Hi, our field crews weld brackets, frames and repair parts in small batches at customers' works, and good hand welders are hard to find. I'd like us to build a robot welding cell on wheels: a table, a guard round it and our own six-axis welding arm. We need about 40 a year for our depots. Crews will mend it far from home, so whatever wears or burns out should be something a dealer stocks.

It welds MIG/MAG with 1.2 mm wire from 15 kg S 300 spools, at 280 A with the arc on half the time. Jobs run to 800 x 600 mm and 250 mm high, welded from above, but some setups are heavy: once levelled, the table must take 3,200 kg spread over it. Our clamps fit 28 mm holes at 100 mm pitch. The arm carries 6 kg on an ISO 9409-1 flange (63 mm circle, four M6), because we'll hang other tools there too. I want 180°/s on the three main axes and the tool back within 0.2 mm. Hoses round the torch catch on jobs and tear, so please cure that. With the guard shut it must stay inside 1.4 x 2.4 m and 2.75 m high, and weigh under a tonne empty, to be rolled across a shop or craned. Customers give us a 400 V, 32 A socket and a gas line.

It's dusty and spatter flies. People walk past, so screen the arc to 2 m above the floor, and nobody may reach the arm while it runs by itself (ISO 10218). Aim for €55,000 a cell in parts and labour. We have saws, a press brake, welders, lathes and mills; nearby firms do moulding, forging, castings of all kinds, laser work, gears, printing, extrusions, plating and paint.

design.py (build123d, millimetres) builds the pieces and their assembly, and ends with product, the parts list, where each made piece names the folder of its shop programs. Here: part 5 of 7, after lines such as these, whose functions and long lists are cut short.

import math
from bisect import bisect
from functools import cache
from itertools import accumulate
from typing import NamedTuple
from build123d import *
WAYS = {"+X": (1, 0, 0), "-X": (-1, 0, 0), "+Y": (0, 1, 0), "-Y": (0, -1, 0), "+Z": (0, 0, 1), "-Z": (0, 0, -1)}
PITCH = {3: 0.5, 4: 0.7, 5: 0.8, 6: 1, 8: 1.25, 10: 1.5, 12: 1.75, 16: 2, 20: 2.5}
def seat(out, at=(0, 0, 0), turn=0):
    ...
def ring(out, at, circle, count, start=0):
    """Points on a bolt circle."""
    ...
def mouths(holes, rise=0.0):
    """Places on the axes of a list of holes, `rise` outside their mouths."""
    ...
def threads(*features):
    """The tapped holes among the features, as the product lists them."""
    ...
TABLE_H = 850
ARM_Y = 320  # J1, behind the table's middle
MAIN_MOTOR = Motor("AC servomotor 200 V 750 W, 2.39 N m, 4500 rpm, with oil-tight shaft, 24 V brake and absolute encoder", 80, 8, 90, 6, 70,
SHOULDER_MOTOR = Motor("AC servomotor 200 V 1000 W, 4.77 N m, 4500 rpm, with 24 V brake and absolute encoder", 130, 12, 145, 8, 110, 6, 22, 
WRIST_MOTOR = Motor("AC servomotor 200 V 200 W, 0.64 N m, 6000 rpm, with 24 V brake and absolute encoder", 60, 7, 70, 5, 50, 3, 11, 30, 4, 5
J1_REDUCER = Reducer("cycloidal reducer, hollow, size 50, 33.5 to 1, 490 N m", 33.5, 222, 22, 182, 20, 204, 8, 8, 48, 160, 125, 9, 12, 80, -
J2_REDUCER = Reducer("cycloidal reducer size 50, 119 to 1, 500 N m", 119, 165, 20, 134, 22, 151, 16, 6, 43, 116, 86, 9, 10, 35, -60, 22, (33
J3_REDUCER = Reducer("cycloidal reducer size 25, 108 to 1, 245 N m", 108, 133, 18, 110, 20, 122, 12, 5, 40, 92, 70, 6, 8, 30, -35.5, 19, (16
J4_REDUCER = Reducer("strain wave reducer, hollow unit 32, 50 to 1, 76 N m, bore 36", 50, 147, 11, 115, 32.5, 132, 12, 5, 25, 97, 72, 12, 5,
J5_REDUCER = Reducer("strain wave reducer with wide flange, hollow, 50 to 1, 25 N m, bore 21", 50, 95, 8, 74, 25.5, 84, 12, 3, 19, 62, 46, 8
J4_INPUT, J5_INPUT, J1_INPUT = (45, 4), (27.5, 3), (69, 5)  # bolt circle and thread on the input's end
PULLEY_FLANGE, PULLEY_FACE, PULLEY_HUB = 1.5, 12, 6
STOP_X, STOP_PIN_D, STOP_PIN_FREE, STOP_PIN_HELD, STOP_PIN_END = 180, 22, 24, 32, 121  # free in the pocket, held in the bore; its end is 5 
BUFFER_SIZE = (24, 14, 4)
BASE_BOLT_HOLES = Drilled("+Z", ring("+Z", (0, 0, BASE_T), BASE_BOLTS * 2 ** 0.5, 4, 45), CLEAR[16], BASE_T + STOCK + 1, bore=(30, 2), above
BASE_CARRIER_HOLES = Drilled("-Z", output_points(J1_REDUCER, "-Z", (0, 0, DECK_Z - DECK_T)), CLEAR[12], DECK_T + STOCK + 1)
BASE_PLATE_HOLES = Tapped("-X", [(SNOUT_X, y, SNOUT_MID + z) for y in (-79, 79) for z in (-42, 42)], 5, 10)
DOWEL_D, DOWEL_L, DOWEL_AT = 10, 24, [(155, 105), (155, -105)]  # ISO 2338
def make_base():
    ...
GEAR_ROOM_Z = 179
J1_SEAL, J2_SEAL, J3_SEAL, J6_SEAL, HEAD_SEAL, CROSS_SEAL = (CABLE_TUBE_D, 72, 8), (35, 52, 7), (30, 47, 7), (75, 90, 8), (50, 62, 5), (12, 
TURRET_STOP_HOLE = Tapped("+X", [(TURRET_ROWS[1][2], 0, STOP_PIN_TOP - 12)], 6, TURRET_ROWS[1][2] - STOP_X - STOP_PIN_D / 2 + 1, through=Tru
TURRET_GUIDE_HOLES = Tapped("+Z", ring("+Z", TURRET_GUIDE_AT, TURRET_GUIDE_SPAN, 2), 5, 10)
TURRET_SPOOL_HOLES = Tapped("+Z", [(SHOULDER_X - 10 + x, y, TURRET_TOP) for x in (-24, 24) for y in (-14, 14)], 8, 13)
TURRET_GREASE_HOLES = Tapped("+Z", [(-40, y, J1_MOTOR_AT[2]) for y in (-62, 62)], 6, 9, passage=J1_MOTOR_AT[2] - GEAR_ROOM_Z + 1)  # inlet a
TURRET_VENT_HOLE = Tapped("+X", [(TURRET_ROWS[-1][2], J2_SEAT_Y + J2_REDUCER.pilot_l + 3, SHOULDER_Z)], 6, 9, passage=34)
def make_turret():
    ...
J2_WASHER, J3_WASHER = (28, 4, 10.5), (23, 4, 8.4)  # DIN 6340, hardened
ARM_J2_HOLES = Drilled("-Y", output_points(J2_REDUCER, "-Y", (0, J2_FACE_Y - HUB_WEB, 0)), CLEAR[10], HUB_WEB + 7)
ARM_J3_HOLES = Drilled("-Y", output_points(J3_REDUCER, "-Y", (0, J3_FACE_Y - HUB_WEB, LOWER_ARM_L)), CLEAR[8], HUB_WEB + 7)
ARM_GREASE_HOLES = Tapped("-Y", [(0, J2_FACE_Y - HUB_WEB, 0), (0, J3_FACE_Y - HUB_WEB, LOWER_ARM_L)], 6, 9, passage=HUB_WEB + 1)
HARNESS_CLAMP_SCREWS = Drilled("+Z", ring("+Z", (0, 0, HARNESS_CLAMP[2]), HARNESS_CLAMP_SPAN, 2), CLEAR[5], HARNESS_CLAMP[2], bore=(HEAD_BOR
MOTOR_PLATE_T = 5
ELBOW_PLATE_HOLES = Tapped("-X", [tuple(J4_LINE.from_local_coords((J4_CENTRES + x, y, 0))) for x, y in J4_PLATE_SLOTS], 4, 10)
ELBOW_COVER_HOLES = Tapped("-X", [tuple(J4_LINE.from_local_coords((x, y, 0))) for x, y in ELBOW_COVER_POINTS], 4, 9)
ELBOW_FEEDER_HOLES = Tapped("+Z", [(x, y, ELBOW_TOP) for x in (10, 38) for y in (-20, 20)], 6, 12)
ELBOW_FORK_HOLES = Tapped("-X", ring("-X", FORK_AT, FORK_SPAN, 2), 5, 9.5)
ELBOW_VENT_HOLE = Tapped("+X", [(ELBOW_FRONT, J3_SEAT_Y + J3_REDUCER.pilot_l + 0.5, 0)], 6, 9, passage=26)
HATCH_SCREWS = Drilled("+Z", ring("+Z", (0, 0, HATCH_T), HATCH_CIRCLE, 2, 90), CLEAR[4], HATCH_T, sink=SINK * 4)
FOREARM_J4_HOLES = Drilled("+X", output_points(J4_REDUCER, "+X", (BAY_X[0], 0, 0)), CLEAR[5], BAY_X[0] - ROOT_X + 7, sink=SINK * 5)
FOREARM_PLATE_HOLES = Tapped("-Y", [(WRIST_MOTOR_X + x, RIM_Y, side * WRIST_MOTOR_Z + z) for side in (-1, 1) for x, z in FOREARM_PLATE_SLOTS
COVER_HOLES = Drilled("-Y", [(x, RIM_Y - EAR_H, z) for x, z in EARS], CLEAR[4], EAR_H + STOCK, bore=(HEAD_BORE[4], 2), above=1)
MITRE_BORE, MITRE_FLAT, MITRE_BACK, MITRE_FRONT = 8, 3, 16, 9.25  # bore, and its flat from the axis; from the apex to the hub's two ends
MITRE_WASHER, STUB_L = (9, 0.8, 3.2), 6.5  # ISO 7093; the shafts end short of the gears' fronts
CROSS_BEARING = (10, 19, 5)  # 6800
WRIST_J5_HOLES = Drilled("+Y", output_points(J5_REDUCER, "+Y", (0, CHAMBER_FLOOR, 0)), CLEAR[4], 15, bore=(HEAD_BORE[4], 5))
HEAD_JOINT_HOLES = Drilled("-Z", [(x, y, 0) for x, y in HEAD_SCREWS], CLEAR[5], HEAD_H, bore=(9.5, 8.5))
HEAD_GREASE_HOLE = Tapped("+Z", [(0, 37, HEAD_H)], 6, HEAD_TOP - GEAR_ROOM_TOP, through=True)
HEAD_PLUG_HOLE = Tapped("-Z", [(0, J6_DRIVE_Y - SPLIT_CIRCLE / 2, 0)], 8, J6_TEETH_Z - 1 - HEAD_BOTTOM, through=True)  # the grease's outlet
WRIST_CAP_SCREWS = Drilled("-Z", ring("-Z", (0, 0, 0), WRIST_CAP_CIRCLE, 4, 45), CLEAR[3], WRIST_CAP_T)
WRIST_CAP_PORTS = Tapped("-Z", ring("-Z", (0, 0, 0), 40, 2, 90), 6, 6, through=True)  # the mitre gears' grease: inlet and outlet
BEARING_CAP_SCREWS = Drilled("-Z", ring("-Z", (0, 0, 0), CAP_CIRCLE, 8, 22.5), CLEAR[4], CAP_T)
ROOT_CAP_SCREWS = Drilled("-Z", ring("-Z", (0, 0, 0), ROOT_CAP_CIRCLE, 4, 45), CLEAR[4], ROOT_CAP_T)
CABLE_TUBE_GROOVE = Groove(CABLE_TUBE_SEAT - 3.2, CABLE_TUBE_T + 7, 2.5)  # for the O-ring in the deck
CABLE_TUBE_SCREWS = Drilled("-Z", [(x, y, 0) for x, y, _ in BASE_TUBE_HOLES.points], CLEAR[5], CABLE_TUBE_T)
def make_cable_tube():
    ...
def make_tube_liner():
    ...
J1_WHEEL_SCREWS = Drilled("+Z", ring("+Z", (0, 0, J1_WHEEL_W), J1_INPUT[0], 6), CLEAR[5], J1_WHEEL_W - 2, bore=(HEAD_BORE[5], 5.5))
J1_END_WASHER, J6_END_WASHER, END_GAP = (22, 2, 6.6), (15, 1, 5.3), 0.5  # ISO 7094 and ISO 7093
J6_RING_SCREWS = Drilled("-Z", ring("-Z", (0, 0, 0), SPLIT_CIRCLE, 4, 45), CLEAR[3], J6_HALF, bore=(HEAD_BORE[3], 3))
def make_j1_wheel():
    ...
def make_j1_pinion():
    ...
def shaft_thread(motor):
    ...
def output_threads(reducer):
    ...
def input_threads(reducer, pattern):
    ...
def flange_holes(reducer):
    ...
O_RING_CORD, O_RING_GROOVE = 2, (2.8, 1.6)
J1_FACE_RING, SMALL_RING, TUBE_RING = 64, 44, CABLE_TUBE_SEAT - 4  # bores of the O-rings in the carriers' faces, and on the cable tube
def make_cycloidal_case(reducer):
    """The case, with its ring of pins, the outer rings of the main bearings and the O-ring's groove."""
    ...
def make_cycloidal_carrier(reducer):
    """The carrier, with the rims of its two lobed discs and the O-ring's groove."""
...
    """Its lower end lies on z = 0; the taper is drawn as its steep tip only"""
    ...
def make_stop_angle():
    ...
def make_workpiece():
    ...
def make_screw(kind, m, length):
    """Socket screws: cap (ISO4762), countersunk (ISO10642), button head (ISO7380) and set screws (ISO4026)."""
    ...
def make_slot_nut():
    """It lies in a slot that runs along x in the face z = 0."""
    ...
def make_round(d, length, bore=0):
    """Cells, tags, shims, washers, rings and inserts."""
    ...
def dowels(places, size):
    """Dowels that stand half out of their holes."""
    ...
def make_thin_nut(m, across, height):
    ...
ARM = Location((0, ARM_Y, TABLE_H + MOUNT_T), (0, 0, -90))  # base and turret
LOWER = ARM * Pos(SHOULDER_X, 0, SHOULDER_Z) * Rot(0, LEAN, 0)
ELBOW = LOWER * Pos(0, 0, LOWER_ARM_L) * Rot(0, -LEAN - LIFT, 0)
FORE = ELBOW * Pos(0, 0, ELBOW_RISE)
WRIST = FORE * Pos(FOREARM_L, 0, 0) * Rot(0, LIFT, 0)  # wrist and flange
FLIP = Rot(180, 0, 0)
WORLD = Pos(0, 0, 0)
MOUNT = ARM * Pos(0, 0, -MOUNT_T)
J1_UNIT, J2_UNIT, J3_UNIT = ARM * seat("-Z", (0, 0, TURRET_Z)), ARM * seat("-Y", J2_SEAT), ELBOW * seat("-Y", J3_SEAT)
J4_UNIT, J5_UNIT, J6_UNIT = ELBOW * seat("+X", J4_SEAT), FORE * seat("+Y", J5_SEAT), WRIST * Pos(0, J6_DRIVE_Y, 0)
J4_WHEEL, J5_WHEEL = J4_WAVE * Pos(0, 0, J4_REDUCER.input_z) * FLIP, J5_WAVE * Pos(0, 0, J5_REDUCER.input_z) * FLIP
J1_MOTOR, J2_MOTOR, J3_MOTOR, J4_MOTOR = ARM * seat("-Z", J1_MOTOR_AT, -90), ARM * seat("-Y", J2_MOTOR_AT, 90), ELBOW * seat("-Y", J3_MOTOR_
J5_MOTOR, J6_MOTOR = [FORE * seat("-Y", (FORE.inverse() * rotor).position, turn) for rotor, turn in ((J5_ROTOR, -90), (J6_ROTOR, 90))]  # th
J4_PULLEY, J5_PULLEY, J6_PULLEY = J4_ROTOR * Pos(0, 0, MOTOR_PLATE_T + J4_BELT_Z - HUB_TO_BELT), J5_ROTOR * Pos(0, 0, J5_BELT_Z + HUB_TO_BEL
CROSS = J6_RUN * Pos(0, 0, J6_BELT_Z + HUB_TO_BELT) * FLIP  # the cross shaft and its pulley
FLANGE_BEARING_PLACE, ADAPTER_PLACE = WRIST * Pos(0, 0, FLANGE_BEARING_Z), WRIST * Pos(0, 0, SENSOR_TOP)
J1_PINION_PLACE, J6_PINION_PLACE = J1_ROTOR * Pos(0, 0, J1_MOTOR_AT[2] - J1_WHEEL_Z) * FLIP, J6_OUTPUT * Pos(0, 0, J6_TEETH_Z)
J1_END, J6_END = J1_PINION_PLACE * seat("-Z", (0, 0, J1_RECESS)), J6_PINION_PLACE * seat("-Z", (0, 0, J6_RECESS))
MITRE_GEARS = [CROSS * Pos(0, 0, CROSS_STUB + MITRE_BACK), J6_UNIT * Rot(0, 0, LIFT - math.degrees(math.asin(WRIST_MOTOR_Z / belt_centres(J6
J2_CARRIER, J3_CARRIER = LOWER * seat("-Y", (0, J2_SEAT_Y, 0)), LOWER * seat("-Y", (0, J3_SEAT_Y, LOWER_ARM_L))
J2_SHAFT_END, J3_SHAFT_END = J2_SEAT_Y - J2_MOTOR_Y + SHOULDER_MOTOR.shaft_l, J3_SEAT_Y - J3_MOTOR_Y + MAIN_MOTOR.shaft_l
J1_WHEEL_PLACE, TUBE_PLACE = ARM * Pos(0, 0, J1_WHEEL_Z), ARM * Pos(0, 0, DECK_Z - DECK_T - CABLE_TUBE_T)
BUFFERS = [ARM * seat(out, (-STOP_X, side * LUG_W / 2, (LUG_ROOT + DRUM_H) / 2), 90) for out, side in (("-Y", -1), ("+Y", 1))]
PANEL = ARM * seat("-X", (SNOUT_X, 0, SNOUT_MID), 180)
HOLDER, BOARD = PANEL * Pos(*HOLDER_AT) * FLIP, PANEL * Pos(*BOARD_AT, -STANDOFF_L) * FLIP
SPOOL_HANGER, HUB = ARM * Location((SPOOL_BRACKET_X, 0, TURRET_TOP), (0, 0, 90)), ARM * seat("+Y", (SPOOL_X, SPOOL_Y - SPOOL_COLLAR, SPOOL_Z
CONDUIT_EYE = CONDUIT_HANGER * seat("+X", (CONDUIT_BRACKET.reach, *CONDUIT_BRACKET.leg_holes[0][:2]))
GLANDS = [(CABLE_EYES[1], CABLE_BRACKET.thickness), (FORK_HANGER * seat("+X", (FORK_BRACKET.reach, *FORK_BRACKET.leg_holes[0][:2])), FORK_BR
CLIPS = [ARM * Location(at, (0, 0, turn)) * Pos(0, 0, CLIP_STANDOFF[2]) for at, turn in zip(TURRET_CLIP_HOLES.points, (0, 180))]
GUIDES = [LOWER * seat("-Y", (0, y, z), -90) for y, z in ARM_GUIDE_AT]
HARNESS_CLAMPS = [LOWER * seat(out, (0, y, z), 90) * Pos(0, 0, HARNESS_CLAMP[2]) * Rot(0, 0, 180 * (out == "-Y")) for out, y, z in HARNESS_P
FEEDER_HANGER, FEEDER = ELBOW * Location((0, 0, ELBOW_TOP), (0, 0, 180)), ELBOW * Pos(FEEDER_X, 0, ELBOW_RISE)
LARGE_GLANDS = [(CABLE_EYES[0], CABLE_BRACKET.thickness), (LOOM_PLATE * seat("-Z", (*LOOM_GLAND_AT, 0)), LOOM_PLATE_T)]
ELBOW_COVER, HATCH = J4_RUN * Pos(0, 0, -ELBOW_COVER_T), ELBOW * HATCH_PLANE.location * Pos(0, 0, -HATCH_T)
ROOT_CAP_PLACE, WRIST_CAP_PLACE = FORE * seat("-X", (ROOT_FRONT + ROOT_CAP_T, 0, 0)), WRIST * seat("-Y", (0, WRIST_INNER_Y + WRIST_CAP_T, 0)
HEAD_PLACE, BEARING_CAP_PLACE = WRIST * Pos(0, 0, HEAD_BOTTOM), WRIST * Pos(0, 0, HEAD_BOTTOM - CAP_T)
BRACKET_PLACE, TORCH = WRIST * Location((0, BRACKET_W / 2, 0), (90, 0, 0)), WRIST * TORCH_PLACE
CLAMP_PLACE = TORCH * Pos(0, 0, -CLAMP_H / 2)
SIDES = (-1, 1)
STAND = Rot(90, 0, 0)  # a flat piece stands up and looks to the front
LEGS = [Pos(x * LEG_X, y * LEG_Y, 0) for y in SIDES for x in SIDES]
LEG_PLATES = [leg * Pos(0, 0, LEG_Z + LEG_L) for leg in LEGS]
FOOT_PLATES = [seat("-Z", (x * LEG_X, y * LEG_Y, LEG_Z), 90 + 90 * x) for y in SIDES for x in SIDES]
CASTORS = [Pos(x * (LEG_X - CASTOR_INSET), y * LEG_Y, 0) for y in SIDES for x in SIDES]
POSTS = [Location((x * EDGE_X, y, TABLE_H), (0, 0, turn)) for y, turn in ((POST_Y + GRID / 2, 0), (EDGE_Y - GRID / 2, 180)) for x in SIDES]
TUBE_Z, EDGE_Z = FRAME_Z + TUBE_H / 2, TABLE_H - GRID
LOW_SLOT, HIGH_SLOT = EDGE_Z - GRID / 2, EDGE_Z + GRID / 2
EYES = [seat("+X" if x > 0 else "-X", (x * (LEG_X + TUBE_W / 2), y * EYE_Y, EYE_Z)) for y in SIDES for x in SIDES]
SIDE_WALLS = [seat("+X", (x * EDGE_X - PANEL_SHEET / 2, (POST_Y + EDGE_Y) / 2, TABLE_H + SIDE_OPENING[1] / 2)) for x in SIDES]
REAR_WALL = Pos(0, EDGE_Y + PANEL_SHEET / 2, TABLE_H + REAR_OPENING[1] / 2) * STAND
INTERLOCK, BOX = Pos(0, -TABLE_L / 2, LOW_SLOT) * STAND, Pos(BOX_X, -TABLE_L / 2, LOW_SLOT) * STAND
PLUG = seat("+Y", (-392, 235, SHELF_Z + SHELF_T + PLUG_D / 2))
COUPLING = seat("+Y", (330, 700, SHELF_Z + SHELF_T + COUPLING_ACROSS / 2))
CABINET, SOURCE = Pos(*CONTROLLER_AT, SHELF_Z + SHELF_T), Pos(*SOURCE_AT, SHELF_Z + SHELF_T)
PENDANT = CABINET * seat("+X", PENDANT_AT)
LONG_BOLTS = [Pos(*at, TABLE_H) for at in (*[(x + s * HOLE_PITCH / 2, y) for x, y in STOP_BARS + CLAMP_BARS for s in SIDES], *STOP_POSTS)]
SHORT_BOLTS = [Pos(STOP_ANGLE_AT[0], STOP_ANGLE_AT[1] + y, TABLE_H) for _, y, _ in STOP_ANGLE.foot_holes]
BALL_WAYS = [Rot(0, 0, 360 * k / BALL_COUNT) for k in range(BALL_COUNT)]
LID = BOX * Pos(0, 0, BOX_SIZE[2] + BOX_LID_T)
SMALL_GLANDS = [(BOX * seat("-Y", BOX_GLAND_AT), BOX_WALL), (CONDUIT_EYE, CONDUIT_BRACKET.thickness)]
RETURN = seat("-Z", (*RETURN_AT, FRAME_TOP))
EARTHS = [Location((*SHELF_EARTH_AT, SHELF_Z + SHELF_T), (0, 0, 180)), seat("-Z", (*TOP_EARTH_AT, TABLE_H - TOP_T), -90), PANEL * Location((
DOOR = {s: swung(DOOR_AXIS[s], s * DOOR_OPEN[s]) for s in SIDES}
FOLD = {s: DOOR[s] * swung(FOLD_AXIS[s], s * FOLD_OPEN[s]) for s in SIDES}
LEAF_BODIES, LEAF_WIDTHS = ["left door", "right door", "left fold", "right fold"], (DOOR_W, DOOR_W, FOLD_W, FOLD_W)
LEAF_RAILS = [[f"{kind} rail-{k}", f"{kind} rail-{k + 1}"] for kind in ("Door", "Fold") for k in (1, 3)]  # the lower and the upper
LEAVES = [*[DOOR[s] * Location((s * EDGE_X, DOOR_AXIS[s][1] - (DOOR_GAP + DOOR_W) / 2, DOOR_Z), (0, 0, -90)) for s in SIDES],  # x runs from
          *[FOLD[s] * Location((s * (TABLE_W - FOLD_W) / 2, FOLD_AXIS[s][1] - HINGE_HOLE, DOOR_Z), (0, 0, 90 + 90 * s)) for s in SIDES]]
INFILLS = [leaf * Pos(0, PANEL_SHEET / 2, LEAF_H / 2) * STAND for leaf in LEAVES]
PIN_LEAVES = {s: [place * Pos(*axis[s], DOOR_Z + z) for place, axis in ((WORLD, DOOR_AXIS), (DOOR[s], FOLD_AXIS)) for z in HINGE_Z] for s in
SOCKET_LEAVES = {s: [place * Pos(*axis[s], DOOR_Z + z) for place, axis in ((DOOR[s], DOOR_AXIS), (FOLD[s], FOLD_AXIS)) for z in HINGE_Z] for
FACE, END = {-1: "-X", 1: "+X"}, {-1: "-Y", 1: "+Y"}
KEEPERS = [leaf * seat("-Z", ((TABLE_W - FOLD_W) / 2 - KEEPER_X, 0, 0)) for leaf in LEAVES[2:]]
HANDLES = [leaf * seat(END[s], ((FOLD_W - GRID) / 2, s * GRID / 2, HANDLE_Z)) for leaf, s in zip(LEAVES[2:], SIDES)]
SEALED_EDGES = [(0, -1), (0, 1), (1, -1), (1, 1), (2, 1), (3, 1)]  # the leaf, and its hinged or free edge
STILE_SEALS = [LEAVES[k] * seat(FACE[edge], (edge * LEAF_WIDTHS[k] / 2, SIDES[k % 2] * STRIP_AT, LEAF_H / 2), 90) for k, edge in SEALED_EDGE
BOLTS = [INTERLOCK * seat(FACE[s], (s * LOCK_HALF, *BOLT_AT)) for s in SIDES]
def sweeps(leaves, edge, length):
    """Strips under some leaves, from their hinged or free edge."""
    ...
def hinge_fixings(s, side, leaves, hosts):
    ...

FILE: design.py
# What is screwed to a slot: the profile, and a place on its face with x along the slot.
FIXINGS = {
    "shelf": [(f"Lower side rail-{k}", seat("+Z", (s * LOWER_X, y, SHELF_Z), 90)) for k, s in enumerate(SIDES, 1) for y in SHELF_SCREW_Y],
    "skirt": [*[(f"Side edge rail-{k}", seat(FACE[-s], (s * TOP_W / 2, y, FRAME_TOP + z))) for k, s in enumerate(SIDES, 1) for y, z in SIDE_SKIRT_SCREWS],
              *[(f"End edge rail-{k}", Location((x, s * TOP_L / 2, FRAME_TOP + z), (90 * s, 0, 0))) for k, s in enumerate(SIDES, 1) for x, z in END_SKIRT_SCREWS]],
    "rest": [*[("End edge rail-1", Pos(s * REST_X, -EDGE_Y, TABLE_H)) for s in SIDES], *[(f"Side edge rail-{k}", seat("+Z", (s * EDGE_X, REST_Y, TABLE_H), 90 * s)) for k, s in enumerate(SIDES, 1)]],
    "magnet": [("End edge rail-1", Pos(s * MAGNET_X, -TABLE_L / 2, HIGH_SLOT) * STAND) for s in SIDES],
    "bumper": [(f"Side edge rail-{k}", seat(FACE[s], (s * TABLE_W / 2, BUMPER_Y, HIGH_SLOT))) for k, s in enumerate(SIDES, 1)],
    "interlock": [("End edge rail-1", INTERLOCK * Pos(x, y)) for x, y, _ in INTERLOCK_SCREWS.points],
    "box": [("End edge rail-1", BOX * Pos(x, 0)) for x, _, _ in BOX_SCREWS.points],
    "hinge": [fixing for k, s in enumerate(SIDES) for fixing in (*hinge_fixings(s, 1, PIN_LEAVES[s], (f"Post-{k + 1}", f"Door stile-{2 * k + 2}")),
                                                                 *hinge_fixings(s, -1, SOCKET_LEAVES[s], (f"Door stile-{2 * k + 1}", f"Door stile-{2 * k + 5}")))],
    "door stop": [(f"Door rail-{2 * k + 1}", DOOR[s] * seat(FACE[s], (s * TABLE_W / 2, -TABLE_L / 2 + DOOR_STOP_FROM_END, DOOR_Z + GRID / 2), 90 - 90 * s)) for k, s in enumerate(SIDES)],
    "keeper": [(f"Fold rail-{2 * k + 1}", keeper * Pos(x, 0)) for k, keeper in enumerate(KEEPERS) for x, _, _ in KEEPER_SCREWS.points],
    "handle": [(f"Door stile-{2 * k + 6}", handle * Pos(x, 0)) for k, handle in enumerate(HANDLES) for x, _, _ in HANDLE_SCREWS.points],
}
SLOT_NUTS = [fixing for use in FIXINGS.values() for fixing in use]


# ---------------------------------------------------------------- screws

class Screws(NamedTuple):
    kind: str
    m: int
    length: float
    places: list
    body: object = "frame"  # one for all, or one for each


def on(frame, holes):
    """Where the heads bear in a list of holes."""
    return [frame * place for place in mouths(holes, -holes.bore[1] if holes.bore else 0)]


def over(frame, threaded, grip):
    """Where the heads bear when they clamp a thickness to tapped holes."""
    return [frame * place for place in mouths(threaded, grip)]


def in_slots(use, grip):
    return [place * Pos(0, 0, grip) for _, place in FIXINGS[use]]


def motor_screws(frame, motor):
    return [frame * seat("-Z", p) for p in ring("-Z", (0, 0, -motor.flange_t), motor.circle, 4, 45)]


def body_of(profile):
    kind, number = profile.split("-")
    return LEAF_BODIES[(int(number) - 1) // 2 + 2 * kind.startswith("Fold")] if kind.startswith(("Door", "Fold")) else "frame"


def bodies_of(use):
    return [body_of(profile) for profile, _ in FIXINGS[use]]


CAP, SUNK, GRUB, ROUND = "ISO4762", "ISO10642", "ISO4026", "ISO7380"
WASHER = (24, 2.5, 13)  # ISO 7089 for M12
# The arm's screws are of class 12.9 and go in with threadlocker; the vent plugs, the motors' pilots and the wrist's caps with liquid gasket
SCREWS = {
    "Leg plate screw": Screws(SUNK, 8, 35, [p for ends in zip(FOOT_PLATES, LEG_PLATES) for end in ends for p in on(end, LEG_PLATE_SCREWS)]),
    "Leg screw": Screws(CAP, 8, 25, [seat(FACE[x], (x * (LEG_X - GRID + LEG_WALL), y * LEG_Y, LOWER_Z)) for y in SIDES for x in SIDES]),
    "Lower rail screw": Screws(ROUND, 8, 25, [seat(END[y], (x * LOWER_X, y * (LOWER_SIDE_L / 2 + SLOT_LIP), LOWER_Z)) for x in SIDES for y in SIDES]),
    "Shelf screw": Screws(CAP, 6, 16, in_slots("shelf", SHELF_T)),
    "Cabinet screw": Screws(CAP, 8, 16, [seat("-Z", (x, y, SHELF_Z)) for x, y in CABINET_FEET]),
    "Leg bolt": Screws(CAP, 12, 30, [leg * Pos(0, 0, FRAME_Z + TUBE_WALL + LEG_PLATE_T) for leg in LEGS]),
    "Top bolt": Screws(CAP, 12, 20, [seat("-Z", (x * LEG_X, y, FRAME_TOP - TUBE_WALL)) for x in SIDES for y in FOOT_Y]),
    "Return screw": Screws(CAP, 12, 20, [RETURN * Pos(0, 0, RETURN_LUG.thickness + WASHER[1])]),
    "Earth screw": Screws(CAP, 5, 8, [lug * Pos(0, 0, EARTH_LUG.thickness) for lug in EARTHS]),
    "Skirt screw": Screws(CAP, 6, 18, in_slots("skirt", SKIRT_T)),
    "Rest screw": Screws(SUNK, 6, 20, in_slots("rest", REST_SIZE[2])),
    "Interlock screw": Screws(CAP, 6, 20, on(INTERLOCK, INTERLOCK_SCREWS)),
    "Box screw": Screws(CAP, 6, 16, over(BOX, BOX_SCREWS, BOX_WASHER[1])),
    "Lid screw": Screws(CAP, 4, 10, over(BOX, BOX_INSERTS, BOX_LID_T)),
    "Post screw": Screws(ROUND, 8, 25, [post * seat("-Z", (0, y * GRID / 2, -SLOT_LIP)) for post in POSTS for y in SIDES]),
    "Side rail screw": Screws(ROUND, 8, 25, [post * seat("-Y", (0, GRID - SLOT_LIP, TOP_RAIL_Z)) for post in POSTS[::2] + POSTS[1::2]]),
    "Cross rail screw": Screws(ROUND, 8, 25, [seat(FACE[x], (x * (TOP_W / 2 + SLOT_LIP), y, TABLE_H + z)) for y, z in CROSS_RAILS for x in SIDES]),
    "Door screw": Screws(ROUND, 8, 25, [leaf * seat(FACE[s], (s * (w / 2 - GRID + SLOT_LIP), 0, z)) for leaf, w in zip(LEAVES, LEAF_WIDTHS) for z in (GRID / 2, LEAF_H - GRID / 2) for s in SIDES], [b for b in LEAF_BODIES for _ in range(4)]),
    "Hinge screw": Screws(SUNK, 6, 16, in_slots("hinge", HINGE_T), bodies_of("hinge")),
    "Door stop screw": Screws(CAP, 6, 20, in_slots("door stop", DOOR_STOP_SIZE[2]), bodies_of("door stop")),
    "Keeper screw": Screws(CAP, 6, 20, in_slots("keeper", KEEPER_SIZE[2] - KEEPER_SCREWS.bore[1]), bodies_of("keeper")),
    "Handle screw": Screws(CAP, 6, 20, in_slots("handle", HANDLE_FOOT), bodies_of("handle")),
    "Work screw": Screws(CAP, 10, CLAMP_SCREW_L, [seat("+Y", (x, WORK_Y + WORK_SIZE / 2 + CLAMP_SCREW_L, TABLE_H + STOP_BAR_T / 2)) for x, _ in CLAMP_BARS], ["work clamp 1", "work clamp 2"]),
    "Mounting screw": Screws(SUNK, 12, 35, on(MOUNT, MOUNT_SCREWS)),
    "Base bolt": Screws(CAP, 16, 35, on(ARM, BASE_BOLT_HOLES)),
    "Connector plate screw": Screws(CAP, 5, 12, over(ARM, BASE_PLATE_HOLES, PANEL_T)),
    "Connector screw": Screws(CAP, 4, 8, over(PANEL, PANEL_THREADS[0], 4)),
    "Signal screw": Screws(CAP, 3, 6, [PANEL * Pos(*SIGNAL_AT) * Pos(x, y, PANEL_T + SIGNAL_FLANGE[1]) for x, y in SIGNAL_SCREWS]),
    "Holder screw": Screws(CAP, 3, 6, [HOLDER * Pos(x, 0, 2) for x in HOLDER_SCREWS]),
    "Board screw": Screws(CAP, 3, 6, [BOARD * Pos(x, y, BOARD_T) for x, y in BOARD_HOLES]),
    "Cable tube screw": Screws(CAP, 5, 14, on(TUBE_PLACE, CABLE_TUBE_SCREWS)),
    "Stop pin screw": Screws(GRUB, 6, 12, [ARM * seat("+X", (STOP_X + STOP_PIN_FIT / 2 + 12, *TURRET_STOP_HOLE.points[0][1:]))], "turret"),
    "J1 carrier screw": Screws(CAP, 12, 30, on(ARM, BASE_CARRIER_HOLES)),
    "J1 case screw": Screws(CAP, 8, 35, on(J1_UNIT, flange_holes(J1_REDUCER)), "turret"),
    "J1 wheel screw": Screws(CAP, 5, 12, on(J1_WHEEL_PLACE, J1_WHEEL_SCREWS), "J1 input"),
    "J1 shaft screw": Screws(ROUND, 6, 12, [J1_END * Pos(0, 0, J1_END_WASHER[1])], "J1 rotor"),
    "J1 motor screw": Screws(CAP, 6, 16, motor_screws(J1_MOTOR, MAIN_MOTOR), "turret"),
    "J2 case screw": Screws(CAP, 6, 30, on(J2_UNIT, flange_holes(J2_REDUCER)), "turret"),
    "J2 motor screw": Screws(CAP, 8, 25, motor_screws(J2_MOTOR, SHOULDER_MOTOR), "turret"),
    "J2 shaft screw": Screws(CAP, 6, 25, [J2_UNIT * Pos(0, 0, J2_SHAFT_END + INPUT_WEB)], "J2 rotor"),
    "J2 hub screw": Screws(CAP, 10, 40, over(LOWER, ARM_J2_HOLES, J2_WASHER[1]), "lower arm"),
    "Cable bracket screw": Screws(CAP, 5, 10, over(ARM, TURRET_GUIDE_HOLES, CABLE_BRACKET.thickness), "turret"),
    "Spool bracket screw": Screws(CAP, 8, 16, over(ARM, TURRET_SPOOL_HOLES, SPOOL_BRACKET.thickness), "turret"),
    "Spool hub screw": Screws(CAP, 12, 25, over(HUB, HUB_AXLE_THREAD, SPOOL_BRACKET.thickness + CONDUIT_BRACKET.thickness), "turret"),
    "Clip screw": Screws(CAP, 5, 8, [clip * Pos(0, 0, CLIP_LEGS) for clip in CLIPS], "turret"),
    "Vent plug": Screws(GRUB, 6, 6, [over(ARM, TURRET_GREASE_HOLES, -1)[1], *over(ARM, TURRET_VENT_HOLE, -1), *over(ELBOW, ELBOW_VENT_HOLE, -1), over(WRIST_CAP_PLACE, WRIST_CAP_PORTS, 0)[1]],
                        ["turret", "turret", "elbow", "wrist"]),
    "Guide screw": Screws(CAP, 5, 20, [p for guide in GUIDES for p in on(guide, GUIDE_SCREWS)], "lower arm"),
    "Harness clamp screw": Screws(CAP, 5, 55, [p for clamp in HARNESS_CLAMPS for p in on(clamp, HARNESS_CLAMP_SCREWS)], "lower arm"),
    "J3 hub screw": Screws(CAP, 8, 35, over(LOWER, ARM_J3_HOLES, J3_WASHER[1]), "lower arm"),
    "J3 case screw": Screws(CAP, 5, 30, on(J3_UNIT, flange_holes(J3_REDUCER)), "elbow"),
    "J3 motor screw": Screws(CAP, 6, 16, motor_screws(J3_MOTOR, MAIN_MOTOR), "elbow"),
    "J3 shaft screw": Screws(CAP, 6, 25, [J3_UNIT * Pos(0, 0, J3_SHAFT_END + INPUT_WEB)], "J3 rotor"),
    "J4 case screw": Screws(CAP, 5, 20, on(J4_UNIT, flange_holes(J4_REDUCER)), "elbow"),
    "J4 pulley screw": Screws(CAP, 4, 14, on(J4_WHEEL, wheel_screws(J4_INPUT)), "J4 input"),
    "J4 plate screw": Screws(CAP, 4, 12, over(ELBOW, ELBOW_PLATE_HOLES, MOTOR_PLATE_T), "elbow"),
    "Wrist motor screw": Screws(CAP, 5, 12, [p for motor in (J4_MOTOR, J5_MOTOR, J6_MOTOR) for p in motor_screws(motor, WRIST_MOTOR)], ["elbow"] * 4 + ["forearm"] * 8),
    "Set screw": Screws(GRUB, 4, 6, [pulley * seat("+Y", (0, shaft / 2 + 6, PULLEY_HUB / 2)) for pulley, shaft in (*[(p, WRIST_MOTOR.shaft) for p in (J4_PULLEY, J5_PULLEY, J6_PULLEY)], (CROSS, CROSS_BEARING[0]))],
                        ["J4 rotor", "J5 rotor", "J6 rotor", "cross shaft"]),
    "Elbow cover screw": Screws(CAP, 4, 8, over(ELBOW, ELBOW_COVER_HOLES, ELBOW_COVER_T), "elbow"),
    "Hatch screw": Screws(SUNK, 4, 10, on(HATCH, HATCH_SCREWS), "elbow"),
    "Fork bracket screw": Screws(CAP, 5, 12, over(ELBOW, ELBOW_FORK_HOLES, FORK_BRACKET.thickness), "elbow"),
    "Feeder bracket screw": Screws(CAP, 6, 12, over(ELBOW, ELBOW_FEEDER_HOLES, FEEDER_BRACKET.thickness), "elbow"),
    "Feeder screw": Screws(CAP, 6, 12, over(FEEDER, FEEDER_HOLES, FEEDER_BRACKET.thickness), "elbow"),
    "Loom plate screw": Screws(CAP, 6, 12, over(FEEDER, FEEDER_LOOM_HOLES, LOOM_PLATE_T), "elbow"),
    "Forearm screw": Screws(SUNK, 5, 30, on(FORE, FOREARM_J4_HOLES), "forearm"),
    "J5 case screw": Screws(CAP, 3, 16, on(J5_UNIT, flange_holes(J5_REDUCER)), "forearm"),
    "J5 pulley screw": Screws(CAP, 3, 12, on(J5_WHEEL, wheel_screws(J5_INPUT)), "J5 input"),
    "Wrist plate screw": Screws(ROUND, 4, 12, over(FORE, FOREARM_PLATE_HOLES, MOTOR_PLATE_T), "forearm"),
    "Belt cover screw": Screws(CAP, 4, 12, on(FORE, COVER_HOLES), "forearm"),
    "Root cap screw": Screws(CAP, 4, 10, on(ROOT_CAP_PLACE, ROOT_CAP_SCREWS), "forearm"),
    "Wrist screw": Screws(CAP, 4, 12, on(WRIST, WRIST_J5_HOLES), "wrist"),
    "Mitre screw": Screws(CAP, 3, 6, [gear * Pos(0, 0, MITRE_WASHER[1] - MITRE_FRONT) for gear in MITRE_GEARS], ["cross shaft", "J6 input"]),
    "Wrist cap screw": Screws(CAP, 3, 8, on(WRIST_CAP_PLACE, WRIST_CAP_SCREWS), "wrist"),
    "J6 shaft screw": Screws(ROUND, 5, 10, [J6_END * Pos(0, 0, J6_END_WASHER[1])], "J6 pinion"),
    "J6 ring screw": Screws(CAP, 3, 6, on(J6_PINION_PLACE, J6_RING_SCREWS), "J6 pinion"),
    "Head screw": Screws(CAP, 5, 45, on(HEAD_PLACE, HEAD_JOINT_HOLES), "wrist"),

    "Head plug": Screws(GRUB, 8, 8, over(HEAD_PLACE, HEAD_PLUG_HOLE, -1), "wrist"),
    "Bearing cap screw": Screws(CAP, 4, 25, on(BEARING_CAP_PLACE, BEARING_CAP_SCREWS), "wrist"),
    "Adapter screw": Screws(CAP, 6, 12, on(ADAPTER_PLACE, ADAPTER_SCREWS), "flange"),
    "Sensor screw": Screws(CAP, 5, 25, on(WRIST, SENSOR_SCREWS), "flange"),
    "Torch bracket screw": Screws(CAP, 5, 20, on(BRACKET_PLACE, BRACKET_TOP_SCREWS), "flange"),
    "Torch holder screw": Screws(CAP, 6, 20, on(BRACKET_PLACE, BRACKET_FOOT_SCREWS), "flange"),
    "Torch clamp screw": Screws(CAP, 5, 35, on(CLAMP_PLACE, CLAMP_CAP_SCREWS), "flange"),
}


PAINTED_SCREWS = ("J2 case screw", "J3 case screw")  # they are sprayed with the arm


def screws(name):
    s = SCREWS[name]
    return [place * make_screw(s.kind, s.m, s.length) for place in s.places]


# ---------------------------------------------------------------- words for the product's lists

def point(frame, *at):
    return [round(v, 3) for v in (frame * Pos(*at or (0, 0, 0))).position]


def way(frame, axis="+Z", length=1):
    return [round(v, 5) for v in ((frame * Pos(Vector(WAYS.get(axis, axis)).normalized() * length)).position - frame.position)]


def one(*names):
    return [name if name[-1].isdigit() and "-" in name or name[0] == "@" else name + "-1" for name in names]


def some(name, *numbers):
    return [f"{name}-{k}" for k in numbers]


def every(name, count):
    return some(name, *range(1, count + 1))


def put(names, axis="+Z", travel=60, frame=WORLD):
    return {"put": one(*[names] if isinstance(names, str) else names), "from": way(frame, axis), "travel": travel}


def lay(name, how="wound"):
    """Edge channels are wound round their sheets; endless belts are laid over their pulleys while the motor is slack, and an O-ring is stretched over its tube"""
    return {"put": one(name), "in_place": how}


def aside(name, first, *steps):
    """A group that is built on its first piece."""
    return {"group": name, "steps": [{"put": one(*[first] if isinstance(first, str) else first)}, *steps]}


def drive(name, first=1, count=None):
    """Steps that drive these screws, those that point the same way together."""
    s, steps = SCREWS[name], {}
    for k in range(first, first + count if count else len(s.places) + 1):
        steps.setdefault(tuple(way(s.places[k - 1])), []).append(f"{name}-{k}")
    return [{"put": names, "from": list(axis), "travel": s.length + 4} for axis, names in steps.items()]


def reach_in(name, rise, count=None):
    """Copies that are brought in through the cell's front, and then up or down into their places."""
    return {"put": every(name, count or len(SCREWS[name].places)), "path": [[0, 0, rise], [0, -TABLE_L / 2, 0]]}


def slide_nuts(profile, axis, travel, frame=WORLD):
    return put([f"Slot nut-{k}" for k, (host, _) in enumerate(SLOT_NUTS, 1) if host == profile], axis, travel, frame)


def with_screws(profile, name, k, *more):
    """A profile with its two screws started. Their heads then slide along the next profile's slot, and are tightened through its key holes"""
    return aside(profile.lower().replace("-", " "), profile, *drive(name, 2 * k - 1, 2), *more)


def slide_in(profile, axis, travel, frame=WORLD):
    return put("@" + profile.lower().replace("-", " "), axis, travel, frame)


def fit_gland(k, size=""):
    place = {"small ": SMALL_GLANDS, "": GLANDS, "large ": LARGE_GLANDS}[size][k - 1][0]
    return [put(f"{size}gland-{k}".capitalize(), "+Z", 15, place), put(f"{size}gland nut-{k}".capitalize(), "-Z", 12, place)]


def hinge(name, fixed, moves, frame, axis="+Z", **more):
    return {"name": name, "type": "hinge", "on": fixed, "moves": moves, "at": point(frame), "axis": way(frame, axis), **more}


def cable(d, finish, *runs):
    """A run is a body, its frame and points in that frame. A point may end in the way that the cable heads there; else it heads between its neighbours."""
    stations = [(body, frame, p) for body, frame, *points in runs for p in points]
    spots = [Vector(point(frame, *p[:3])) for _, frame, p in stations]
    legs = [Vector(), *[(b - a) / (b - a).length ** 2 for a, b in zip(spots, spots[1:])], Vector()]
    return {"d": d, "finish": finish, "through": [[body, list(at), way(frame, p[3]) if p[3:] else [round(v, 4) for v in (before + after).normalized()]] for (body, frame, p), at, before, after in zip(stations, spots, legs, legs[1:])]}


def wound(centre, radius, start, end, z, z_end=None):
    """A cable's points on an arc or a helix about z, from one angle to another."""
    count, sweep, rise = math.ceil(abs(end - start) / 50), math.radians(end - start), 0 if z_end is None else z_end - z
    turns = [(math.radians(start) + sweep * k / count, z + rise * k / count) for k in range(count + 1)]
    return [(centre[0] + radius * math.cos(a), centre[1] + radius * math.sin(a), h, (-radius * sweep * math.sin(a), radius * sweep * math.cos(a), rise)) for a, h in turns]


def made(material, finish, *names, **more):
    return {name: {"folder": name.lower().replace(" ", "_"), "material": material, "finish": finish, **more} for name in names}


def bought(name, finish, material, grams, **more):
    return {"bought": name, "finish": finish, "material": material, "grams": grams, **more}


def male(d, z0, z1, pitch=None):
    return {"male": True, "d": d, "pitch": pitch or PITCH[d], "from": [0, 0, z0], "to": [0, 0, z1]}


def motor_pieces(prefix, motor, finish):
    tapped = {} if motor is WRIST_MOTOR else {"threads": threads(shaft_thread(motor))}
    return {f"{prefix} stator": bought(motor.name, finish, "steel", round(0.55 * motor.grams)), f"{prefix} brake": bought(motor.name, finish, "steel", round(0.2 * motor.grams)),
            f"{prefix} encoder": bought(motor.name, finish, "ABS", round(0.05 * motor.grams)), f"{prefix} rotor": bought(motor.name, "steel", "steel", round(0.2 * motor.grams), **tapped)}


def reducer_pieces(names, reducer, pattern=None):
    more = ({}, {"threads": threads(output_threads(reducer))}, {"threads": threads(input_threads(reducer, pattern))} if pattern else {})
    return {name: bought(reducer.name, finish, "steel", grams, **extra) for name, finish, grams, extra in zip(names, (CREAM, "steel", "steel"), reducer.grams, more)}


def motor_parts(prefix, k=1):
    """Stator, brake and encoder, then the rotor."""
    return [f"{prefix} {part}-{k}" for part in ("stator", "brake", "encoder", "rotor")]


CREAM, BLACK, ANODISED, RUBBER = "#ecebd8 paint", "#1d1f24 paint", "#d9dbe2 anodised aluminium", "#26272c rubber"
S235, S355, ALUMINIUM, EXTRUSION, SHEET, CAST_ALUMINIUM, POM = "mild steel S235", "structural steel S355", "aluminium 6061-T6", "aluminium 6063-T6", "aluminium 5052-H32", "aluminium A356", "acetal (POM)"
CASTOR, SPOOL = "heavy-duty swivel castor with steel wheel 80 and brake, stem M16, 500 kg", "welding wire G3Si1 1.2, 15 kg on spool S 300"
GEARHEAD, SPOOL_HUB = "strain wave reducer, gearhead size 14, 30 to 1, 4 N m", "spool hub with friction brake for spools S 300"
STOP_BUTTON, BUTTON = "emergency stop button 22, two break contacts, 24 V 2 A", "push button 22, one make contact, 24 V 2 A"
EYE, SENSOR = "swivelling lifting eye M16, 1500 kg in any direction", "hollow torch shock sensor, self-resetting, tilts 8 degrees, 24 V contact"
GUARD_LOCK = "guard lock for two doors, 24 V 0.5 A, coded, two channels, with two forks for the keepers and two spring bolts of 2000 N that solenoids draw back"
SWIVEL = "rotary torch cable connector M12 x 1, gas-tight, 320 A"
CLAMPING_BOLT = "ball-lock clamping bolt for welding tables with holes of 28, 10 kN"
WELD_PATH = [  # J1 to J6, seconds, and whether the arc burns: a seam on each side of the workpiece
    ((-20, 8, 22, 0, -30, -50), 0.7, False), ((0, 15, 31.7, -19, -51, -105), 0.6, False), ((-0.2, 19.1, 35.2, -22, -58, -105), 0.4, False), ((4.1, 19.4, 34.9, -22.1, -56.8, -105), 0.5, True), ((8.4, 20.1, 33.8, -21.9, -55.4, -105), 0.5, True),
    ((5, 14, 29, 0, -48, 0), 0.4, False), ((3, 15, 31.6, 19, -51.5, 105), 0.4, False), ((3, 19.2, 35.1, 21.9, -58.7, 105), 0.4, False), ((-1, 19.1, 35.2, 22.1, -57.7, 105), 0.7, True),
    ((-1, 13.5, 32.7, 19, -50, 105), 0.4, False), ((22, 8, 22, 0, -30, 50), 0.6, False), ((0, 0, 0, 0, 0, 0), 0.7, False)]
BIG_MOTORS, SMALL_MOTORS = (J1_MOTOR, J3_MOTOR), (J4_MOTOR, J5_MOTOR, J6_MOTOR)


def leaf_steps(k):
    """A door leaf is built aside, with its hinges and its strips."""
    leaf, s, inner = LEAVES[k], SIDES[k % 2], k < 2
    stiles, rails, hand = some("Door stile", 2 * k + 1, 2 * k + 2), LEAF_RAILS[k], "Left" if s < 0 else "Right"
    infill, gasket, first = ["Left window-1", "Right window-1", "Door panel-1", "Door panel-2"][k], f"{'Door' if inner else 'Fold'} gasket-{k % 2 + 1}", 12 * (k % 2)
    swing = DOOR[s] if inner else FOLD[s]
    hinges = [put(some(f"{hand} socket leaf", *range(1, 4) if inner else range(4, 7)), FACE[s], 20, swing), *drive("Hinge screw", first + (7 if inner else 10), 3)]
    if inner:
        hinges += [slide_nuts(stiles[1], "+Z", LEAF_H), put(some(f"{hand} pin leaf", 4, 5, 6), FACE[s], 20, swing), *drive("Hinge screw", first + 4, 3), put(f"Door stop-{k + 1}", FACE[s], 20, swing), *drive("Door stop screw", k + 1, 1),
                   put([f"Door sweep-{k + 1}", f"Corner sweep-{k + 1}"], "-Z", 15)]
    else:
        hinges += [put(f"Door keeper-{k - 1}", "-Z", 20), *drive("Keeper screw", 2 * k - 3, 2), put(f"Switch tag-{k - 1}", "+X", TAG_L + 4, leaf),
                   slide_nuts(stiles[1], "+Z", LEAF_H), put(f"Door handle-{k - 1}", END[s], 20, leaf), *drive("Handle screw", 2 * k - 3, 2), put(f"Fold sweep-{k - 1}", "-Z", 15)]
    seals = [put(f"Stile seal-{n}", FACE[edge], 15, leaf) for n, (host, edge) in enumerate(SEALED_EDGES, 1) if host == k]
    return [aside(f"infill {k + 1}", infill, lay(gasket)), with_screws(rails[0], "Door screw", 2 * k + 1, slide_nuts(rails[0], "+X", LEAF_WIDTHS[k], leaf)), with_screws(rails[1], "Door screw", 2 * k + 2),
            aside(f"leaf {k + 1}", stiles[0], slide_nuts(stiles[0], "+Z", LEAF_H), slide_in(rails[0], "-Z", 45), put(stiles[1], "+Z", 45), put(f"@infill {k + 1}", "+Z", LEAF_H), slide_in(rails[1], "+Z", 45),
                  *hinges, *seals, put(some("Stile cap", 2 * k + 1, 2 * k + 2), "+Z", 12)),
            {"put": [f"@leaf {k + 1}"], "path": [[0, 0, HINGE_H / 2 + 3], way(leaf, "+X", 120)]}]


def wrist_motor_steps(k, motor, plate_copy, pulley_copy):
    return aside(f"J{k + 3} motor", motor_parts("Wrist motor", k), put(plate_copy, "+Z", 40, motor), *drive("Wrist motor screw", 4 * k - 3, 4), put(pulley_copy, "+Z", 30, motor), *drive("Set screw", k, 1))


if __name__ == "__main__":
    assembly = Compound(children=[
        *[Pos(x * LEG_X, SIDE_TUBE_L / 2, TUBE_Z) * STAND * make_side_tube() for x in SIDES],  # Side tube
        *[seat("+X", (-END_TUBE_L / 2, y * LEG_Y, TUBE_Z)) * make_end_tube() for y in SIDES],  # End tube
        *[seat("+X", (-CROSS_TUBE_L / 2, y, TUBE_Z)) * make_cross_tube() for y in CROSS_TUBE_Y],  # Cross tube
        *[leg * Pos(0, 0, FRAME_Z + TUBE_WALL) * make_leg_pad() for leg in LEGS],  # Leg pad
        *[seat(FACE[x], (x * END_TUBE_L / 2, y * LEG_Y, TUBE_Z)) * make_tube_cap() for y in SIDES for x in SIDES],  # Tube cap
        *[eye * make_eye_boss() for eye in EYES],  # Eye boss
        *[eye * Pos(0, 0, EYE_BOSS_L) * make_eye_bolt() for eye in EYES],  # Eye bolt
        *[eye * Pos(0, 0, EYE_BOSS_L) * make_eye_ring() for eye in EYES],  # Eye ring
        Pos(0, 0, TABLE_H - TOP_T) * make_table_top(),  # Table top-1
        *[seat("+X", (x * (TOP_W - SKIRT_T) / 2 - SKIRT_T / 2, 0, FRAME_TOP)) * make_side_skirt() for x in SIDES],  # Side skirt
        *[Pos(0, y * (TOP_L - SKIRT_T) / 2 + SKIRT_T / 2, FRAME_TOP) * STAND * make_end_skirt() for y in SIDES],  # End skirt
        *[Pos(0, y + SKIRT_T / 2, FRAME_TOP) * STAND * make_top_rib() for y in RIB_Y],  # Top rib
        *[Pos(*at, FRAME_TOP) * make_top_foot() for at in (*[(x * LEG_X, y) for x in SIDES for y in FOOT_Y], RETURN_AT)],  # Top foot
        Pos(*CABLE_WELL, TABLE_H - TOP_T) * make_grommet(CABLE_WELL_D - 14, CABLE_WELL_D, TOP_T),  # Table grommet-1
        Pos(0, ARM_Y, TABLE_H - TOP_T) * make_grommet(ARM_WELL_D - 12, ARM_WELL_D, TOP_T),  # Arm grommet-1
        RETURN * make_lug(RETURN_LUG),  # Return lug-1
        *[place * make_lug(EARTH_LUG) for place in EARTHS],  # Earth lug
        RETURN * Pos(0, 0, RETURN_LUG.thickness) * make_round(*WASHER),  # Washer-1
        *[Location((x * EDGE_X, -SIDE_EDGE_L / 2, EDGE_Z), (-90, 0, 0)) * make_side_edge_rail() for x in SIDES],  # Side edge rail
        *[seat("+X", (-TOP_W / 2, y * EDGE_Y, EDGE_Z)) * make_end_edge_rail() for y in SIDES],  # End edge rail
        *[Location((x * EDGE_X, y * SIDE_EDGE_L / 2, EDGE_Z), (-90 * y, 0, 0)) * make_end_cap(2) for y in SIDES for x in SIDES],  # Edge cap
        *[Location((x * LEG_X, y * LEG_Y, LEG_Z), (0, 0, 90 - 90 * x)) * make_leg() for y in SIDES for x in SIDES],  # Leg
        *[end * make_leg_plate() for end in LEG_PLATES],  # Leg plate
        *[end * make_foot_plate() for end in FOOT_PLATES],  # Foot plate
        *[leg * make_levelling_foot() for leg in LEGS],  # Levelling foot
        *[leg * Pos(0, 0, CASTOR_H - SPINDLE_NUT[1]) * make_thin_nut(SPINDLE.m, *SPINDLE_NUT) for leg in LEGS],  # Foot nut
        *[castor * make_castor_stem() for castor in CASTORS],  # Castor stem
        *[castor * make_castor_fork() for castor in CASTORS],  # Castor fork
        *[castor * seat("+X", (-CASTOR_W / 2, CASTOR_TRAIL, AXLE_Z)) * make_castor_wheel() for castor in CASTORS],  # Castor wheel
        *[seat("+X", (-LOWER_CROSS_L / 2, y * LEG_Y, LOWER_Z)) * make_lower_cross_rail() for y in SIDES],  # Lower cross rail
        *[Pos(x * LOWER_X, LOWER_SIDE_L / 2, LOWER_Z) * STAND * make_lower_side_rail() for x in SIDES],  # Lower side rail
        Pos(0, 0, SHELF_Z) * make_shelf(),  # Shelf-1
        CABINET * make_controller(),  # Controller-1
        PENDANT * make_teach_pendant(),  # Teach pendant-1
        SOURCE * make_power_source(),  # Power source-1
        COUPLING * make_gas_coupling(),  # Gas coupling-1
        PLUG * make_mains_plug(),  # Mains plug-1
        *[post * make_post() for post in POSTS[:2]],  # Post
        *[post * make_rear_post() for post in POSTS[2:]],  # Rear post
        *[post * Pos(0, 0, bar.length) * make_end_cap(2) for post, bar in zip(POSTS, (POST, POST, REAR_POST, REAR_POST))],  # Post cap
        *[Pos(x * EDGE_X, EDGE_Y - 1.5 * GRID, TABLE_H + TOP_RAIL_Z) * STAND * make_side_top_rail() for x in SIDES],  # Side top rail
        *[seat("+X", (-TOP_W / 2, y, TABLE_H + z)) * make_cross_top_rail() for y, z in CROSS_RAILS],  # Cross top rail
        *[wall * make_side_panel() for wall in SIDE_WALLS],  # Side panel
        *[wall * make_gasket(SIDE_OPENING) for wall in SIDE_WALLS],  # Side gasket
        REAR_WALL * make_rear_panel(),  # Rear panel-1
        REAR_WALL * make_gasket(REAR_OPENING),  # Rear gasket-1
        *[leaf * Pos(x * (w - GRID) / 2, 0, 0) * make_door_stile() for leaf, w in zip(LEAVES, LEAF_WIDTHS) for x in SIDES],  # Door stile
        *[leaf * seat("+X", (-DOOR_RAIL.length / 2, 0, z)) * make_door_rail() for leaf in LEAVES[:2] for z in (GRID / 2, LEAF_H - GRID / 2)],  # Door rail
        *[leaf * seat("+X", (-FOLD_RAIL.length / 2, 0, z)) * make_fold_rail() for leaf in LEAVES[2:] for z in (GRID / 2, LEAF_H - GRID / 2)],  # Fold rail
        INFILLS[0] * make_filter_window(),  # Left window-1
        INFILLS[1] * make_filter_window(),  # Right window-1
        *[infill * make_door_panel() for infill in INFILLS[2:]],  # Door panel
        *[infill * make_gasket(DOOR_OPENING) for infill in INFILLS[:2]],  # Door gasket
        *[infill * make_gasket(FOLD_OPENING) for infill in INFILLS[2:]],  # Fold gasket
        *[place * make_pad(LEAF_H, STRIP_W, SEAL_T) for place in STILE_SEALS],  # Stile seal
        *sweeps((0, 1), -1, DOOR_SWEEP_L),  # Door sweep
        *sweeps((0, 1), 1, CORNER_SWEEP_L),  # Corner sweep
        *sweeps((2, 3), -1, FOLD_SWEEP_L),  # Fold sweep
        *[leaf * Pos(x * (w - GRID) / 2, 0, LEAF_H) * make_end_cap(1) for leaf, w in zip(LEAVES, LEAF_WIDTHS) for x in SIDES],  # Stile cap
        *[place * make_hinge_leaf(1, -1) for place in PIN_LEAVES[-1]],  # Left pin leaf
        *[place * make_hinge_leaf(-1, -1) for place in SOCKET_LEAVES[-1]],  # Left socket leaf
        *[place * make_hinge_leaf(1, 1) for place in PIN_LEAVES[1]],  # Right pin leaf
        *[place * make_hinge_leaf(-1, 1) for place in SOCKET_LEAVES[1]],  # Right socket leaf
        *[place * make_door_stop() for _, place in FIXINGS["door stop"]],  # Door stop
        *[keeper * make_door_keeper() for keeper in KEEPERS],  # Door keeper
        *[keeper * mouths(KEEPER_THREAD)[0] * make_switch_tag() for keeper in KEEPERS],  # Switch tag
        *[handle * make_door_handle() for handle in HANDLES],  # Door handle
        *[place * make_door_rest() for _, place in FIXINGS["rest"][:3]],  # Door rest
        FIXINGS["rest"][3][1] * make_door_rest(),  # Black door rest-1
        *[place * make_bumper() for _, place in FIXINGS["bumper"]],  # Bumper
        *[place * make_bumper() for _, place in FIXINGS["magnet"]],  # Door magnet
        *[place * make_slot_nut() for _, place in SLOT_NUTS],  # Slot nut
        INTERLOCK * make_interlock(),  # Interlock-1
        *[bolt * make_lock_bolt() for bolt in BOLTS],  # Lock bolt
        BOX * make_button_box(),  # Button box-1
        *[place * make_round(INSERT_D, -INSERT_L, 4) for place in on(BOX, BOX_INSERTS)],  # Insert
        *[place * make_round(*BOX_WASHER) for place in on(BOX, BOX_SCREWS)],  # Box washer
        LID * Pos(0, 0, -BOX_LID_T) * make_button_lid(),  # Button lid-1
        *[place * make_gland(*SMALL_GLAND) for place, _ in SMALL_GLANDS],  # Small gland
        SMALL_GLANDS[0][0] * Pos(0, 0, -BOX_WALL) * FLIP * make_lock_nut(*SMALL_GLAND[1:3]),  # Small gland nut-1
        CONDUIT_EYE * Pos(0, 0, -CONDUIT_BRACKET.thickness) * FLIP * make_wire_inlet(),  # Wire inlet-1
        LID * Pos(*STOP_BUTTON_AT) * make_button_body(60),  # Stop button-1
        LID * Pos(*STOP_BUTTON_AT) * make_button_cap(40),  # Stop button head-1
        *[LID * Pos(*at) * make_button_body(30) for at in BUTTONS_AT],  # Button
        *[LID * Pos(*at) * make_button_cap(22) for at in BUTTONS_AT[:2]],  # Green cap
        LID * Pos(*BUTTONS_AT[2]) * make_button_cap(22),  # Blue cap-1
        LID * Pos(*BUTTONS_AT[3]) * make_button_cap(22),  # Red cap-1
        *[LID * Pos(*at, -BOX_LID_T) * FLIP * make_lock_nut(22, 26) for at in (STOP_BUTTON_AT, *BUTTONS_AT)],  # Button nut
        *[Pos(*at, TABLE_H) * make_stop_bar() for at in STOP_BARS],  # Stop bar
        *[Pos(*at, TABLE_H) * make_stop_post() for at in STOP_POSTS],  # Stop post
        *[Pos(*at, TABLE_H) * make_clamp_bar() for at in CLAMP_BARS],  # Clamp bar

        Location((*STOP_ANGLE_AT, TABLE_H), (0, 0, 180)) * make_stop_angle(),  # Stop angle-1
        *[bolt * make_clamping_bolt(STOP_BAR_T) for bolt in LONG_BOLTS],  # Clamping bolt
        *[bolt * make_clamping_bolt(STOP_ANGLE.thickness) for bolt in SHORT_BOLTS],  # Short clamping bolt
        *[bolt * turn * Pos(BALL_CIRCLE / 2, 0, BALL_Z) * make_clamping_ball() for turn in BALL_WAYS for bolt in LONG_BOLTS + SHORT_BOLTS],  # Clamping ball
        *[bolt * Pos(0, 0, BALL_Z - 5) * make_clamping_spindle() for bolt in LONG_BOLTS + SHORT_BOLTS],  # Clamping spindle
        seat("+X", (-WORK_L / 2, WORK_Y, TABLE_H + WORK_SIZE / 2)) * make_workpiece(),  # Workpiece-1

        MOUNT * make_mounting_plate(),  # Mounting plate-1
        *dowels([ARM * Pos(x, y) for x, y in DOWEL_AT], (DOWEL_D, DOWEL_L)),  # Dowel
        ARM * make_base(),  # Base-1
        PANEL * make_connector_plate(),  # Connector plate-1
        PANEL * Pos(*PLUG_AT, PANEL_T) * make_base_connector(),  # Base connector-1
        PANEL * Pos(*SIGNAL_AT, PANEL_T) * make_signal_connector(),  # Signal connector-1
        *[place * make_gland(*GLAND) for place, _ in GLANDS],  # Gland
        *[place * Pos(0, 0, -wall) * FLIP * make_lock_nut(*GLAND[1:3]) for place, wall in GLANDS],  # Gland nut
        *[place * make_gland(*LARGE_GLAND) for place, _ in LARGE_GLANDS],  # Large gland
        *[place * Pos(0, 0, -wall) * FLIP * make_lock_nut(*LARGE_GLAND[1:3]) for place, wall in LARGE_GLANDS],  # Large gland nut
        HOLDER * make_battery_holder(),  # Battery holder-1
        *[HOLDER * seat("+X", (-CELL_L / 2, s * CELL_PITCH / 2, CELL_Z)) * make_round(CELL_D, CELL_L) for s in SIDES],  # Cell
        BOARD * make_battery_board(),  # Battery board-1
        *[BOARD * Pos(x, y, -STANDOFF_L) * make_standoff(*BOARD_STANDOFF) for x, y in BOARD_HOLES],  # Standoff
        TUBE_PLACE * make_cable_tube(),  # Cable tube-1
        TUBE_PLACE * make_tube_liner(),  # Tube liner-1
        ARM * Pos(STOP_X, 0, STOP_PIN_END) * make_stop_pin(),  # Stop pin-1
        *[place * make_pad(*BUFFER_SIZE) for place in BUFFERS],  # Limit buffer
        J1_UNIT * make_cycloidal_case(J1_REDUCER),  # J1 case-1
        J1_UNIT * make_cycloidal_carrier(J1_REDUCER),  # J1 carrier-1
        J1_UNIT * make_centre_gear(),  # J1 centre gear-1
        J1_UNIT * Pos(0, 0, O_RING_GROOVE[1] / 2) * make_o_ring(J1_REDUCER.pilot),  # J1 O-ring-1
        J1_UNIT * Pos(0, 0, J1_REDUCER.out_z - O_RING_GROOVE[1] / 2) * make_o_ring(J1_FACE_RING),  # J1 face O-ring-1
        TUBE_PLACE * Pos(0, 0, CABLE_TUBE_GROOVE.z + CABLE_TUBE_GROOVE.width / 2) * make_o_ring(TUBE_RING),  # Tube O-ring-1
        *[carrier * Pos(0, 0, r.out_z - O_RING_GROOVE[1] / 2) * make_o_ring(SMALL_RING) for carrier, r in ((J2_CARRIER, J2_REDUCER), (J3_CARRIER, J3_REDUCER))],  # Hub O-ring
        J1_WHEEL_PLACE * make_j1_wheel(),  # J1 wheel-1
        J1_PINION_PLACE * make_j1_pinion(),  # J1 pinion-1
        J1_END * make_round(*J1_END_WASHER),  # J1 end washer-1
        ARM * seat("-Z", (0, 0, GEAR_ROOM_Z + J1_SEAL[2])) * make_shaft_seal(J1_SEAL),  # J1 seal-1
        ARM * make_turret(),  # Turret-1
        *[place * make_grease_nipple() for place in (over(ARM, TURRET_GREASE_HOLES, 0)[0], *over(LOWER, ARM_GREASE_HOLES, 0), over(WRIST_CAP_PLACE, WRIST_CAP_PORTS, 0)[0], *over(HEAD_PLACE, HEAD_GREASE_HOLE, 0))],  # Grease nipple
